**Background**

We build positioning stages and fast gas valves for laboratory instruments. Both need a small piezo actuator with built-in stroke amplification, since a bare piezo moves too little. The actuator sits between two flat plates of our stage, which guides the load and takes side forces and twist. Our controller has its own position sensor.

**Goals**

- Push the two plates apart when the voltage rises, and return when it falls.
- Stroke of 860 µm from 0 to 150 V and a blocked force of 64 N at 150 V, both ±20%.
- Move a 50 g load through full-stroke sine motion at 50 Hz.
- Survive 100 million full strokes without maintenance.
- No play, lubricant or wear particles, because the optics are close by.

**Constraints**

- Body no larger than 58 x 18 x 16 mm at rest, with travel along the 16 mm direction. Loose supply wires are not counted; we route and tie them.
- Mass up to 60 g.
- Each plate is fixed with two M3 screws, 10 mm apart across the body's width. The plates are flat and larger than the actuator. Only the mounting faces may touch them.
- Our amplifier supplies -20 to +150 V and up to 500 mA peak. Its voltage ramp can be set.
- The load may push back with up to 100 N, and pull with up to 4 N, inertia included.
- Air at 0 to 85 °C, below 40% relative humidity.
- 200 units a year, in small lots. This is a premium component: consistent performance between units matters more than the lowest price, but special tooling must suit the small number.

**Design reasoning**

**Nearly a millimetre from a 52 mm body**

The stroke decides the layout. A multilayer stack of 40 mm, with 37 mm of it active, grows about 45 µm at 150 V. Reaching 860 µm directly would take 860 / 45 x 37 = 707 mm of active ceramic. I need a ratio of about 20.

The stack must also hold enough work. Stroke times blocked force is 0.86 mm x 64 N = 55 N mm. A 5 x 5 mm stack at 40 MPa blocks at 1000 N, and 1000 N x 0.045 mm is only 45 N mm before losses. I choose a bought unit of 5.5 x 10 x 40 mm: 2200 N and 45 µm, or 99 N mm, delivered with its leads soldered on.

A single lever could give the ratio, but its output swings on an arc and its pivot carries the full stack force. I prefer a closed ring around the stack: an end block at each end, a pad above and below, and four arms between them, joined by eight thin leaves. Spreading the blocks pulls the arms straighter, and symmetry keeps the pads parallel. Nothing slides, so there is no play and no lubricant.

The direction follows from the leaf heights. The pad leaves lie nearer the stack's axis than the end leaves, so straightening the arms drives the pads outward. The opposite offset would pull the plates together.

**Spending the offset**

The leaf centres of each arm are 15.25 mm apart along the stack. As cut, they differ in height by 1.24 mm. Fitting the stack stretches the ring and lifts each pad 0.5 mm, leaving 0.74 mm. Half of a 0.77 mm stroke takes another 0.385 mm and leaves 0.35 mm, or 0.31 mm at 0 °C. It must never reach zero, because there the arms are straight and the motion ends.

Straightening from 0.74 to 0.35 mm takes (0.74² - 0.35²) / 15.25 = 0.028 mm of stack travel. In the ring I expect 36 µm from the stack, because the leaves push back. The remaining 8 µm goes into stretching the steel. That gives my estimate of 0.77 mm.

At the blocked condition, 60 N on the pad asks 60 x 15.25 / 0.74 = 1240 N of the stack. With 200 N of preload it carries 1440 N, inside its 2200 N. At 0 °C under a 110 N push I estimate 2070 N, so the maker must state the load it bears.

**Leaves: thin enough to bend, thick enough to pull**

The leaves are 0.23 mm thick and 16 mm wide, 4.2 mm long at the pads and 3.7 mm at the blocks. Blocked, each carries 620 N more than at rest, or 168 MPa. Over 7.9 mm of leaf that is 6.7 µm at each end of the stack, 13 µm in all, out of the 20 µm the stack still gives at that force. Leaves of 0.15 mm would stretch 20 µm and leave nothing for the stretch of arms and blocks, so the force would fall short.

Bending limits the other side. From free to full stroke a leaf turns 0.885 / 15.25 = 0.058 rad. Even bending gives 200,000 x 0.23 x 0.058 / (2 x 3.7) = 360 MPa. Tension adds 90 MPa, and the bend crowds toward the roots, so I estimate 710 MPa there. I allow 815 MPa, 0.6 of yield.

That calls for hard steel: stainless 420, vacuum hardened and tempered to 50 HRC, with a yield of 1360 MPa. Titanium tolerates the bending, but at 114 GPa its leaves would stretch 23 µm when blocked, more than the stack has left.

The leaves are cut at 3°, near the line of their pull, which spares their roots. The arms are 11.3 mm long and taper from 3.1 mm at the pad end to 2.3 mm.

**Preload without a screw**

Ceramic must stay in compression. A screw or wedge would add a joint in the force path, where each micrometre lost costs about 21 µm at the pad. The ring itself is the spring. Its pocket floors are 0.075 mm closer than stack, shims and adhesive films are long, which gives 200 N, or 200 / 55 = 3.6 MPa.

I would like 10 MPa. That is 550 N, and the ring reaches only about 660 N at the top of its stroke, so the pads would start near the end of their travel. So I limit the pull instead; whether 3.6 MPa is enough at 50 Hz is still to be asked of the stack's maker.

The fit is sensitive: 5 µm in the gap moves the resting height by 5 x 20.6 = 0.10 mm. So I measure each frame's gap under 200 N, measure its stack, and grind two shims to suit, between 0.43 and 0.57 mm. They are stainless spring steel 301, laser cut, with a bevelled back that lies in a shallow pocket in each seat. The pocket centres the stack in height and its closed end stops it at mid-width.

**Making a one-piece ring**

Wire erosion is the obvious route for this profile, but our shop has none. At 200 a year, milling and grinding are reasonable. The window is milled while the walls are thick, half from each side, and the pads are tapped. The frame is then hardened, and the leaves are ground to 0.23 ±0.01 mm last.

The shape follows those tools. Inner roots have a 0.75 mm radius for a 1.5 mm cutter, and a 1 mm drilled hole clears each corner. The hole stays 0.05 mm off the leaf, so a wandering drill leaves no notch. The relief under each end leaf is only 1.3 mm high at its blind end; the seat's 27° flank opens it so that the cutter can get in. The two leaves of each arm are parallel, so both are ground in one holding. The pad's side stands square to its leaf to admit the wheel, and the end leaf runs flush into the block's outer face.

**Plates, screws and wires**

Each pad is 7 x 16 mm and 3.3 mm thick, with two M3 threads right through. Screws should go 3 to 3.3 mm deep; the stack lies 0.95 mm beyond the pad at rest. The pad must be held by its sides during tightening, so that no torque passes through the leaves.

Fitted, the pad face is 7.0 mm from the axis and the arm's highest corner 6.3 + 0.43 = 6.73 mm. A flat plate therefore clears the arm by 0.27 mm.

The stack and end blocks rise by half the stroke. The leads therefore need slack between the stack and the point where the host ties them down. The stack's 1.5 mm ends have no electrodes and insulate it from the steel.

**Assembly**

The shims are bonded to the stack flush with its sides, cured, and lapped to length. A fixture hooks into the four reliefs and draws the blocks apart to a stop, 0.03 mm past the fitted gap. With epoxy on the shims, the stack slides in from the side to the pockets' ends. The fixture lets go, and the rise in height, about 1 mm, shows the preload. The epoxy cures under load. There is nothing to service; a failed unit is replaced.

**Check against the brief**

- Stroke 860 µm ±20%: estimated 770 µm, or 740 to 790 over the frame's tolerances. Inside the band of 688 to 1032 at 20 °C, below nominal, but without the stack's own tolerance, which must be added before release; to be tested on each unit, and hot and cold on samples.
- Blocked force 64 N ±20%: estimated 60 N, or 55 to 64, against 51 to 77. Same verdict. It is no payload: a steady 20 N is lifted by only about 0.65 mm.
- Size: met, 52 x 16 x 14 ±0.3 mm at rest, of 58 x 18 x 16.
- Mass: met, about 53 g of 60.
- Screws and flat plates: met, 0.27 mm clear at rest; the hot, loaded case is estimated at 0.18 mm.
- No play, lubricant or wear: met by the one-piece frame and, while the preload lasts, by the bonded stack.
- 50 g at 50 Hz: inertia is 0.05 x 314² x 0.000385 = 1.9 N, within the pull limit. Resonance and stack heating are to be tested.
- Current up to 500 mA: to be tested. The stack's nominal 11.7 µF asks π x 50 x 11.7 µF x 150 V = 0.28 A peak, but capacitance rises at full drive. The stack takes the full -20 to +150 V.
- Push of 100 N and pull of 4 N: my limits are 110 N and 5 N, to be tested. At 0 °C and 150 V under a 5 N pull I estimate 805 MPa at the leaf roots, barely inside the 815 MPa that I allow; with the leaves' ±0.01 mm worked in, it may call for longer end leaves. There is no stop, so the host must respect them. The amplifier should ramp down over 25 ms to keep the load from ringing.
- 0 to 85 °C: to be tested. Steel outgrows the stack by about 0.4 µm/K, which near 20 °C shifts the resting height by up to 0.4 x 20.6 = 8 µm/K; the host's position sensor has to correct that, at a cost of up to 65 x 8 = 520 µm of stroke at 85 °C. Whether the buyer can spare it is open. At 85 °C and -20 V I estimate 80 N of preload, and only 10 N under a 5 N pull. The fit's tolerances must be worked into that; it may need more preload.
- 100 million strokes: to be tested. Between 330 and 710 MPa the Goodman sum is 190 / 360 + 520 / 1600 = 0.85. Cold and pulled it is about 0.95, which is little margin; if milled roots don't reach 360 MPa, the bending must come down. The stack's life, also at 40% humidity, must come from its maker.
- Price: not costed. Leaf grinding and individual shim fitting add labour to every unit. Nor is the tooling costed: nest, fixture and gripper must be quoted for 200 a year.

design.py (build123d, millimetres) builds the pieces and their assembly, and ends with product, the parts list, where each made piece names the folder of its shop programs. Its other words: bodies: what moves as one, the first standing still; joins: how the copies of a body hold; joints: a tree, each at 0 in the pose drawn; couples: gears, screws, belts and cables; cables: drawn only; order: each copy with the way it comes from, and how far; show: about six seconds of the product at work; stands: false if it is held, hung or bolted down; mounted: what a wall, door or bench holds; part_of: the larger machine; limbs: a latch, tab or flap that bends as part of its piece; yearly: how many are made in a year; spec: the ratings, loads, sizes and flows of such a product; drives: what moves each axis; tools: tool points with their payload.

FILE: design.py
"""Amplified piezo actuator, 52 x 16 x 14: rated 860 um of stroke and 64 N blocked at 150 V, both +-20%."""

from math import cos, degrees, radians, tan

from build123d import *


# Frame: a closed flexure ring. X runs along the stack, Z through the pads; both count from its centre.
LENGTH, WIDTH = 52, 16
# The frame is the stack's preload spring. Fitted, each pad stands 0.5 further out, at 14 +-0.3; it is drawn free
HEIGHT = 13  # free height
PAD_LENGTH, PAD_THICK = 7, 3.3
PAD_LEAF_LENGTH, END_LEAF_LENGTH = 4.2, 3.7
PAD_LEAF_Z = 4.45  # free
LEAF_SLOPE = 3  # free; the leaves lie near the line of their pull, which spares their roots
LEAF_THICK = 0.23  # ground to +-0.01
ARM_LENGTH = 11.3
ARM_Z_INNER, ARM_Z_OUTER = 4.75, 4.9  # free
ARM_THICK_INNER, ARM_THICK_OUTER = 3.1, 2.3
BLOCK_HEIGHT = 11.8
SEAT_GAP, SEAT_HEIGHT, SEAT_FLANK = 40.2, 6, 27
ROOT_RADIUS = 0.3  # the outer leaf roots are ground in place of wire erosion
WINDOW_RADIUS, CORNER_D = 0.75, 1  # the inner ones are milled, and a drilled hole squares each corner
CORNER_MARGIN = 0.05  # between hole and leaf, so that a drill that wanders leaves no notch
# The host's screws go 3 to 3.3 deep, with threadlocker, and are tightened with the pad held by its sides
THREAD, THREAD_PITCH, HOLE_PITCH = 3, 0.5, 10  # two ISO 261 M3 threads through each pad

# Stack: one bought unit, wired by its maker
STACK_LENGTH, STACK_WIDTH, STACK_HEIGHT = 40, 10, 5.5
STACK_END = 1.5  # ceramic without electrodes, which insulates the layers from the seat
STACK_CHAMFER = 0.1  # along the four long edges
RIDGE_PITCH, RIDGE_RADIUS, RIDGE_HEIGHT = 0.5, 0.4, 0.02  # glass over alternate electrode edges
STRIP_LENGTH, STRIP_WIDTH = 39, 1.7
STRIP_THICK = 0.1
BEAD_X, BEAD_WIDTH, BEAD_HEIGHT = -18, 2.2, 3.3
LAND_X, LAND_WIDTH, LAND_HEIGHT = -18.6, 1.8, 2.6
LAND_THICK = 0.05
LEAD_D = 0.8
CORE_D, BARE_LENGTH = 0.4, 3  # stripped and tinned lead ends

# Each frame's gap is measured under a pull of 200 N, and its two shims are ground to suit the stack, 0.43 to 0.57
SHIM_THICK = 0.5
SHIM_BEVEL, SHIM_BEVEL_ANGLE = 0.75, 20  # all round its back: the lead-in
BOND = 0.02  # each of the four epoxy films, kept by spacer beads in the epoxy
PRELOAD = 0.075  # the pockets' floors are this much closer than stack, shims and films are long: 200 N
# A shallow pocket in each seat, open to the far side, centres the shim within 0.06 and stops it in mid-width
POCKET_FLAT, POCKET_RADIUS, LEAD_IN = 4, 1.25, 0.3

RATED_STROKE, BLOCKED_FORCE = 0.86, 64
STROKE = 0.77  # from 0 to 150 V, unloaded
STACK_STROKE = 0.036  # in the frame, whose leaves hold back the rest of its 0.045
LOW_VOLTS, FULL_VOLTS = -20, 150

AXIS_Z = HEIGHT / 2
PAD_X = PAD_LENGTH / 2
ARM_INNER_X = PAD_X + PAD_LEAF_LENGTH
ARM_OUTER_X = ARM_INNER_X + ARM_LENGTH
BLOCK_X = ARM_OUTER_X + END_LEAF_LENGTH
SEAT_X = SEAT_GAP / 2
SHIM_X = STACK_LENGTH / 2 + BOND
SHIM_BEVEL_DEPTH = SHIM_BEVEL * tan(radians(SHIM_BEVEL_ANGLE))
FLOOR_X = SHIM_X + SHIM_THICK + BOND - PRELOAD / 2
POCKET_X = FLOOR_X - POCKET_RADIUS
POCKET_LENGTH = (WIDTH + STACK_WIDTH) / 2
PAD_LEAF_X = PAD_X + PAD_LEAF_LENGTH / 2
END_LEAF_X = ARM_OUTER_X + END_LEAF_LENGTH / 2
LEAF_RISE, LEAF_HALF = tan(radians(LEAF_SLOPE)), LEAF_THICK / 2 / cos(radians(LEAF_SLOPE))
END_LEAF_Z = BLOCK_HEIGHT / 2 - END_LEAF_LENGTH / 2 * LEAF_RISE - LEAF_HALF
ACTIVE_LENGTH = STACK_LENGTH - 2 * STACK_END
STRIP_Y = STACK_WIDTH / 2 + RIDGE_HEIGHT
LAND_Y = STRIP_Y + STRIP_THICK
BEAD_Y = LAND_Y + LAND_THICK


def leaf(x, side, beyond=0):
    """A point on the outer (1) or inner (-1) face of the leaf at x, or so far beyond that face."""
    middle_x, middle_z = (PAD_LEAF_X, PAD_LEAF_Z) if x < ARM_OUTER_X else (END_LEAF_X, END_LEAF_Z)
    return x, middle_z + (x - middle_x) * LEAF_RISE + side * (LEAF_HALF + beyond / cos(radians(LEAF_SLOPE)))


def flank(x, beyond=0):
    """A point on a seat's flank, or so far beyond it."""
    return x, SEAT_HEIGHT / 2 + (x - SEAT_X) * tan(radians(SEAT_FLANK)) + beyond / cos(radians(SEAT_FLANK))


def pad_side(z):
    """The pad's side stands square to its leaf, which lets the grinding wheel in"""
    return PAD_X + (HEIGHT / 2 - z) * LEAF_RISE


# A quarter of the ring, from the pad to the end block
OUTER_ROOTS = [leaf(x, 1) for x in (pad_side(PAD_LEAF_Z), ARM_INNER_X, ARM_OUTER_X)]
OUTSIDE = [
    (PAD_X, HEIGHT / 2),
    *OUTER_ROOTS[:2],
    (ARM_INNER_X, ARM_Z_INNER + ARM_THICK_INNER / 2),
    (ARM_OUTER_X, ARM_Z_OUTER + ARM_THICK_OUTER / 2),
    OUTER_ROOTS[2],
    leaf(BLOCK_X, 1),
    (LENGTH / 2, BLOCK_HEIGHT / 2),
]
WINDOW = [
    (PAD_X, HEIGHT / 2 - PAD_THICK),
    leaf(PAD_X, -1),
    leaf(ARM_INNER_X, -1),
    (ARM_INNER_X, ARM_Z_INNER - ARM_THICK_INNER / 2),
    (ARM_OUTER_X, ARM_Z_OUTER - ARM_THICK_OUTER / 2),
    leaf(ARM_OUTER_X, -1),
    leaf(BLOCK_X, -1),
    flank(BLOCK_X),
    flank(SEAT_X),
]
ROOTS = [(PAD_X, 1), (ARM_INNER_X, -1), (ARM_OUTER_X, 1), (BLOCK_X, -1)]  # each wall, and the way its leaf leaves it
CORNER_HOLES = [leaf(x + way * CORNER_D / 2, -1, CORNER_D / 2 + CORNER_MARGIN) for x, way in ROOTS]


def all_round(quarter):
    """The whole outline from one quarter, anticlockwise."""
    upper = quarter[::-1] + [(-x, z) for x, z in quarter]
    return upper + [(x, -z) for x, z in upper[::-1]]


def profile(quarter, corners, radius):
    """The outline, with these corners rounded in each quarter."""
    with BuildSketch() as outline:
        Polygon(*all_round(quarter), align=None)
        fillet([outline.vertices().sort_by_distance((x, z, 0))[0] for x, z in all_round(corners)], radius)
    return outline.sketch


def make_frame():
    """Two pads, four tapered arms and two end blocks, joined by eight leaves."""
    outside = Plane.XZ * profile(OUTSIDE, OUTER_ROOTS, ROOT_RADIUS)
    window = Plane.XZ * profile(WINDOW, [*(leaf(x, -1) for x, _ in ROOTS), flank(BLOCK_X)], WINDOW_RADIUS)
    far_side = Plane.XZ.offset(-WIDTH / 2)
    with BuildPart() as frame:
        extrude(outside, amount=WIDTH / 2, both=True)
        extrude(window, amount=WIDTH / 2, both=True, mode=Mode.SUBTRACT)
        with BuildSketch(far_side):
            with Locations(*all_round(CORNER_HOLES)):
                Circle(CORNER_D / 2)
        extrude(amount=WIDTH, mode=Mode.SUBTRACT)
        with BuildSketch(far_side):
            with GridLocations(2 * POCKET_X, 0, 2, 1):
                SlotCenterToCenter(POCKET_FLAT, 2 * POCKET_RADIUS, rotation=90)
        extrude(amount=POCKET_LENGTH, mode=Mode.SUBTRACT)
        with BuildSketch(far_side):
            with GridLocations(2 * POCKET_X, 0, 2, 1):
                SlotCenterToCenter(POCKET_FLAT, 2 * (POCKET_RADIUS + LEAD_IN), rotation=90)
        extrude(amount=LEAD_IN, taper=45, mode=Mode.SUBTRACT)
        with GridLocations(0, HOLE_PITCH, 1, 2):
            Hole(THREAD / 2)
    return frame.part


def make_shim():
    """Covers the stack's end face, flush with its sides. Its bevelled back lies in the seat's pocket."""
    with BuildPart() as shim:
        with BuildSketch():
            Rectangle(STACK_HEIGHT, STACK_WIDTH)
        extrude(amount=SHIM_THICK)
        back = shim.faces().sort_by(Axis.Z)[-1]
        chamfer(back.edges(), SHIM_BEVEL, SHIM_BEVEL_DEPTH, reference=back)
    return shim.part


def make_stack():
    """The active layers. The ridges of one side lie between those of the other."""
    count = round(ACTIVE_LENGTH / RIDGE_PITCH) - 2
    ridge_y = STRIP_Y - RIDGE_RADIUS
    with BuildPart() as stack:
        Box(ACTIVE_LENGTH, STACK_WIDTH, STACK_HEIGHT)
        chamfer(stack.edges().filter_by(Axis.X), STACK_CHAMFER)
        with BuildSketch():
            with Locations((-RIDGE_PITCH / 4, -ridge_y), (RIDGE_PITCH / 4, ridge_y)):
                with GridLocations(RIDGE_PITCH, 0, count, 1):
                    Circle(RIDGE_RADIUS)
        extrude(amount=STACK_HEIGHT / 2 - 2 * STACK_CHAMFER, both=True)
    return stack.part


def make_stack_end():
    with BuildPart() as end:
        Box(STACK_END, STACK_WIDTH, STACK_HEIGHT)
        chamfer(end.edges().filter_by(Axis.X), STACK_CHAMFER)
    return end.part


def make_bus_strip():
    with BuildPart() as strip:
        with BuildSketch():
            Rectangle(STRIP_LENGTH, STRIP_WIDTH)
        extrude(amount=STRIP_THICK)
    return strip.part


def make_solder_land():
    with BuildPart() as land:
        with BuildSketch():
            Ellipse(LAND_WIDTH / 2, LAND_HEIGHT / 2)
        extrude(amount=LAND_THICK)
    return land.part


def make_solder_bead():
    with BuildPart() as bead:
        with BuildSketch():
            Ellipse(BEAD_WIDTH / 2, BEAD_HEIGHT / 2)
            split(bisect_by=Plane.YZ, keep=Keep.BOTTOM)
        revolve(axis=Axis.Y, revolution_arc=180)
    return bead.part


# Motion. The host holds the base pad. The pad leaves lie nearer to the stack than the end leaves, so as the stack
# spreads the end blocks, all four arms swing the pads apart: the lower two lift blocks and stack by half the stroke,
# and the upper two lift the output pad by as much again. The leaves push the stack back at 0 V.
# A stack of 45 um and 2200 N gives 0.77 free or 60 N blocked; over the frame's tolerances, 0.74 to 0.79 and 55 to 64 N.
# A steady load steepens the arms: 20 N is lifted by 0.65 and 64 N by 0.52. The steel outgrows the stack by 0.4 um/K.
#   state                        on the stack   leaf roots (yield 1360 MPa, 0.6 of it 815)
#   0 V, 20 C                        200 N         370 MPa
#   150 V, 20 C                      660           710
#   150 V, 20 C, blocked            1440           615
#   150 V, 0 C, 110 N push          2070           715
#   150 V, 0 C, 5 N pull             740           805
#   -20 V, 20 C                      170           330
#   -20 V, 85 C                       80           190
#   -20 V, 85 C, 5 N pull             10           195
# Goodman sums from -20 to 150 V, on 360 and 1600 MPa: 0.85 free, 0.75 blocked, 0.95 cold and pulled.
# The stack stays 0.4 clear of arms and pads. There is no stop: the host keeps the push under 110 N and any pull,
# inertia included, under 5 N.
RISE = RATED_STROKE / 2  # the ranges run to the rated stroke: at 0 C and 150 V the pad stands so far above its rest at 20 C
BRIDGE_RATIO = STROKE / 2 / STACK_STROKE
ARM_SPAN = END_LEAF_X - PAD_LEAF_X
ARM_SWING = degrees(RISE / ARM_SPAN)
FLAT_ARC = 0.4  # degrees: the straight lifts of output pad and end blocks are given as flat arcs
SIDES = {"left": -1, "right": 1}


def whole_range(full):
    """What a joint does from the lowest voltage to the rated stroke."""
    return [full * LOW_VOLTS / FULL_VOLTS, full]


def link(name, xs, zs, centre, way, swing, carries=()):
    """The part of the frame within xs and zs, and the centre about which it turns relative to the base pad."""
    return {"name": name, "of": "Frame-1", "box": [[min(xs), -WIDTH, min(zs)], [max(xs), WIDTH, max(zs)]],
            "at": [centre[0], 0, AXIS_Z + centre[1]], "axis": [0, way, 0], "range": whole_range(swing), "with": list(carries)}


def frame_links():
    """Seven links move; they meet within the eight leaves."""
    radius = RISE / radians(FLAT_ARC)
    upper, lower = (STACK_HEIGHT / 2, HEIGHT), (-STACK_HEIGHT / 2, -HEIGHT)
    links = [link("output pad", (-PAD_LEAF_X, PAD_LEAF_X), upper, (-2 * radius, PAD_LEAF_Z), -1, FLAT_ARC)]
    for name, side in SIDES.items():
        arm, block = (side * PAD_LEAF_X, side * STACK_LENGTH / 2), (side * (ARM_OUTER_X + SEAT_X) / 2, side * LENGTH)
        links += [
            link(f"upper {name} arm", arm, upper, (side * (END_LEAF_X + ARM_SPAN), END_LEAF_Z), side, ARM_SWING),
            link(f"{name} block", block, (-HEIGHT, HEIGHT), (side * (END_LEAF_X - radius), STACK_HEIGHT / 2), -side, FLAT_ARC,
                 ["Shim-1", "Stack end-1"] if side < 0 else ["Shim-2"]),
            link(f"lower {name} arm", arm, lower, (side * PAD_LEAF_X, -PAD_LEAF_Z), -side, ARM_SWING),
        ]
    return links


def driven_to(volts, seconds):
    """The whole mechanism at a voltage."""
    share = volts / FULL_VOLTS * STROKE / RATED_STROKE  # without the ceramic's hysteresis
    swings = {each["name"]: share * each["range"][1] for each in frame_links()}
    return {"move": {"stack": share * RISE / BRIDGE_RATIO, **swings}, "seconds": seconds}


def lead(colour, side, way):
    # The leads hang free of the frame; their points count as the base's, and the host ties them down
    bead = [BEAD_X, side * (BEAD_Y + BEAD_WIDTH / 2 - LEAD_D / 2), AXIS_Z]
    (x, y, z), along = way[-1]
    return [{"d": LEAD_D, "finish": f"{colour} plastic",
             "through": [["stack", bead, [1, side * 0.3, -0.15]], *(["base", *point] for point in way)]},
            {"d": CORE_D, "finish": "tin", "through": [["base", [x, y, z], along], ["base", [x + BARE_LENGTH, y, z], along]]}]


RED_WAY = [([-6.5, -8.7, 6.2], [1, -0.14, -0.06]), ([14, -10.3, 5], [1, -0.03, -0.15]),
           ([25.7, -10, 2.6], [1, 0.25, -0.2]), ([34, -6.2, 1.2], [1, 0.55, -0.15]),
           ([46, -2, LEAD_D / 2], [1, 0, 0])]
WHITE_WAY = [([-1, 9.6, 5.1], [1, 0.15, -0.12]), ([14, 11, 2.4], [1, 0, -0.2]),
             ([26.4, 8.9, 0.5], [1, -0.28, -0.08]), ([31.8, 6.9, 0.5], [1, -0.42, 0]),
             ([46, 3, LEAD_D / 2], [1, 0, 0])]

STACK_UNIT = "multilayer piezo stack actuator 5.5 x 10 x 40, -20 to 150 V, 11.7 uF, 45 um, 2200 N, with AWG 28 leads"
STACK_COPIES = ["Stack-1", "Stack end-1", "Bus strip-1", "Bus strip-2",
                "Solder land-1", "Solder land-2", "Solder bead-1", "Solder bead-2"]

if __name__ == "__main__":
    shim, stack_end, bus_strip = make_shim(), make_stack_end(), make_bus_strip()
    solder_land, solder_bead = make_solder_land(), make_solder_bead()
    assembly = Compound(children=[
        Location((0, 0, AXIS_Z)) * make_frame(),  # Frame-1
        Location((0, 0, AXIS_Z)) * make_stack(),  # Stack-1
        *[Location((0, 0, AXIS_Z)) * place * stack_end for place in PolarLocations((STACK_LENGTH - STACK_END) / 2, 2, 180)],  # Stack end
        *[Location((0, side * STRIP_Y, AXIS_Z), (-side * 90, 0, 0)) * bus_strip for side in (-1, 1)],  # Bus strip
        *[Location((LAND_X, side * LAND_Y, AXIS_Z), (-side * 90, 0, 0)) * solder_land for side in (-1, 1)],  # Solder land
        *[Location((BEAD_X, side * BEAD_Y, AXIS_Z), (-side * 90, 0, 0)) * solder_bead for side in (-1, 1)],  # Solder bead
        *[Location((side * SHIM_X, 0, AXIS_Z), (0, side * 90, 0)) * shim for side in (-1, 1)],  # Shim
    ])

product = {
    "name": "Amplified piezo actuator",
    "yearly": 200,
    "pieces": {
        # Vacuum hardened and tempered to 50 HRC (yield 1360 MPa, tensile 1600) before its leaves are ground
        "Frame": {"folder": "frame", "material": "stainless steel 420", "finish": "stainless steel"},
        "Shim": {"folder": "shim", "material": "stainless spring steel 301", "finish": "stainless steel"},
        # Nothing is painted: these are the colours of ceramic and solder under the unit's clear resin
        "Stack": {"bought": STACK_UNIT, "material": "ceramic", "finish": "#d9dacd paint", "grams": 15.7},
        "Stack end": {"bought": STACK_UNIT, "material": "ceramic", "finish": "#969a28 paint", "grams": 0.6},
        "Bus strip": {"bought": STACK_UNIT, "material": "copper", "finish": "copper", "grams": 0.06},
        "Solder land": {"bought": STACK_UNIT, "material": "tin", "finish": "tin", "grams": 0.002},
        "Solder bead": {"bought": STACK_UNIT, "material": "tin", "finish": "#45463f paint", "grams": 0.03},
    },
    "bodies": {"base": ["Frame-1"], "stack": STACK_COPIES, "stack tip": ["Stack end-2"]},
    # The preload holds the stack. The films, of an epoxy for 120 C, stay in compression and bed the faces evenly
    # Shim-2 is bonded to the stack's right end as Shim-1 is to the left, though they count as two bodies
    "joins": [["Shim-1", "Frame-1", "glue"], ["Shim-1", "Stack end-1", "glue"], ["Shim-2", "Frame-1", "glue"]],
    "joints": [
        {"name": "stack rise", "type": "slide", "on": "base", "moves": "stack", "at": [0, 0, AXIS_Z],
         "axis": [0, 0, 1], "range": whole_range(RISE)},  # the stack floats between the pads and makes half the output's stroke
        {"name": "stack", "type": "slide", "on": "stack", "moves": "stack tip", "at": [ACTIVE_LENGTH / 2, 0, AXIS_Z],
         "axis": [1, 0, 0], "range": whole_range(RISE / BRIDGE_RATIO)},
    ],
    # The lower bridge, at its mean ratio
    "couples": [{"follows": "stack rise", "drive": "stack", "ratio": BRIDGE_RATIO, "between": ["Stack-1", "Stack end-2"]}],
    # The stack drives all seven links at once through the leaves; none moves by itself or by hand
    "limbs": frame_links(),
    # Rated: the stack at 150 V and 18 um, where 64 N on the pad holds it.
    # Peak: the stack blocked. Speed: a full sine at 50 Hz, about 1 W of heat
    "drives": [{"joint": "stack", "by": ["Stack-1", "Stack end-2"], "rated": 1310, "peak": 2200, "speed": 6, "brake": False}],
    # The tool point is on the output pad and rises with it, though Frame-1 counts as the base
    # No payload is rated: this is the rated blocked force as a weight
    "tools": [{"on": "Frame-1", "at": [0, 0, HEIGHT], "payload_kg": round(BLOCKED_FORCE / 9.81, 1)}],
    # One rail, from the host's amplifier: -20 to +150 V, 275 mA peak at 50 Hz. Red lead, near bead and strip, the layers,
    # far strip and bead, white lead back. The amplifier limits the current; its stop ramps to 0 V over 25 ms,
    # so that a load of 50 g rings with under 5 N, and bleeds the stack.
    # The host's screws earth the frame through the bare base pad. No board, sensor or brake.
    "cables": [*lead("#f01e10", -1, RED_WAY), *lead("white", 1, WHITE_WAY)],
    # The shims are bonded on in a square nest, flush with the stack's sides, cured, and then lapped to the measured length.
    # A fixture hooks into the four reliefs and draws the end blocks apart to a stop, 0.03 past the fitted gap (530 N),
    # which leaves 0.035 at each end. Both shims are wetted with epoxy. A gripper takes the stack by top and bottom, its
    # thin fingers passing under the pad leaves, and slides it in from the far side, red lead first, to the pockets' ends.
    # The fixture lets go, the pads' rise of 1.05 shows the preload, and the epoxy cures under it.
    "order": [
        {"put": ["Frame-1"]},
        {"group": "shimmed stack", "steps": [
            {"put": [*STACK_COPIES, "Stack end-2"]},
            {"put": ["Shim-1"], "from": [-1, 0, 0], "travel": 5},
            {"put": ["Shim-2"], "from": [1, 0, 0], "travel": 5},
        ]},
        {"put": ["@shimmed stack"], "from": [0, 1, 0], "travel": WIDTH},
    ],
    "show": [driven_to(FULL_VOLTS, 1.2), driven_to(LOW_VOLTS, 1.3),
             *(driven_to(volts, 0.5) for volts in (FULL_VOLTS / 2, FULL_VOLTS / 2, FULL_VOLTS)),
             *(driven_to(volts, 0.4) for volts in (0, FULL_VOLTS, 0, FULL_VOLTS, 0))],
    "part_of": "positioning stage or valve, with its piezo amplifier",
    "stands": False,
    "mounted": ["Frame-1"],  # by the base pad only
    "spec": {"size": [LENGTH, WIDTH, HEIGHT], "grams": 53, "volts": FULL_VOLTS,
             "mates": [["Frame-1", f"M{THREAD}"], ["Frame-1", f"holes {HOLE_PITCH}"]],
             "loads": [{"on": "Frame-1", "newtons": BLOCKED_FORCE, "way": [0, 0, -1], "at": [0, 0, HEIGHT]},
                       {"joint": "stack", "newtons": 1490}]},  # what that load and the preload put on the stack
}
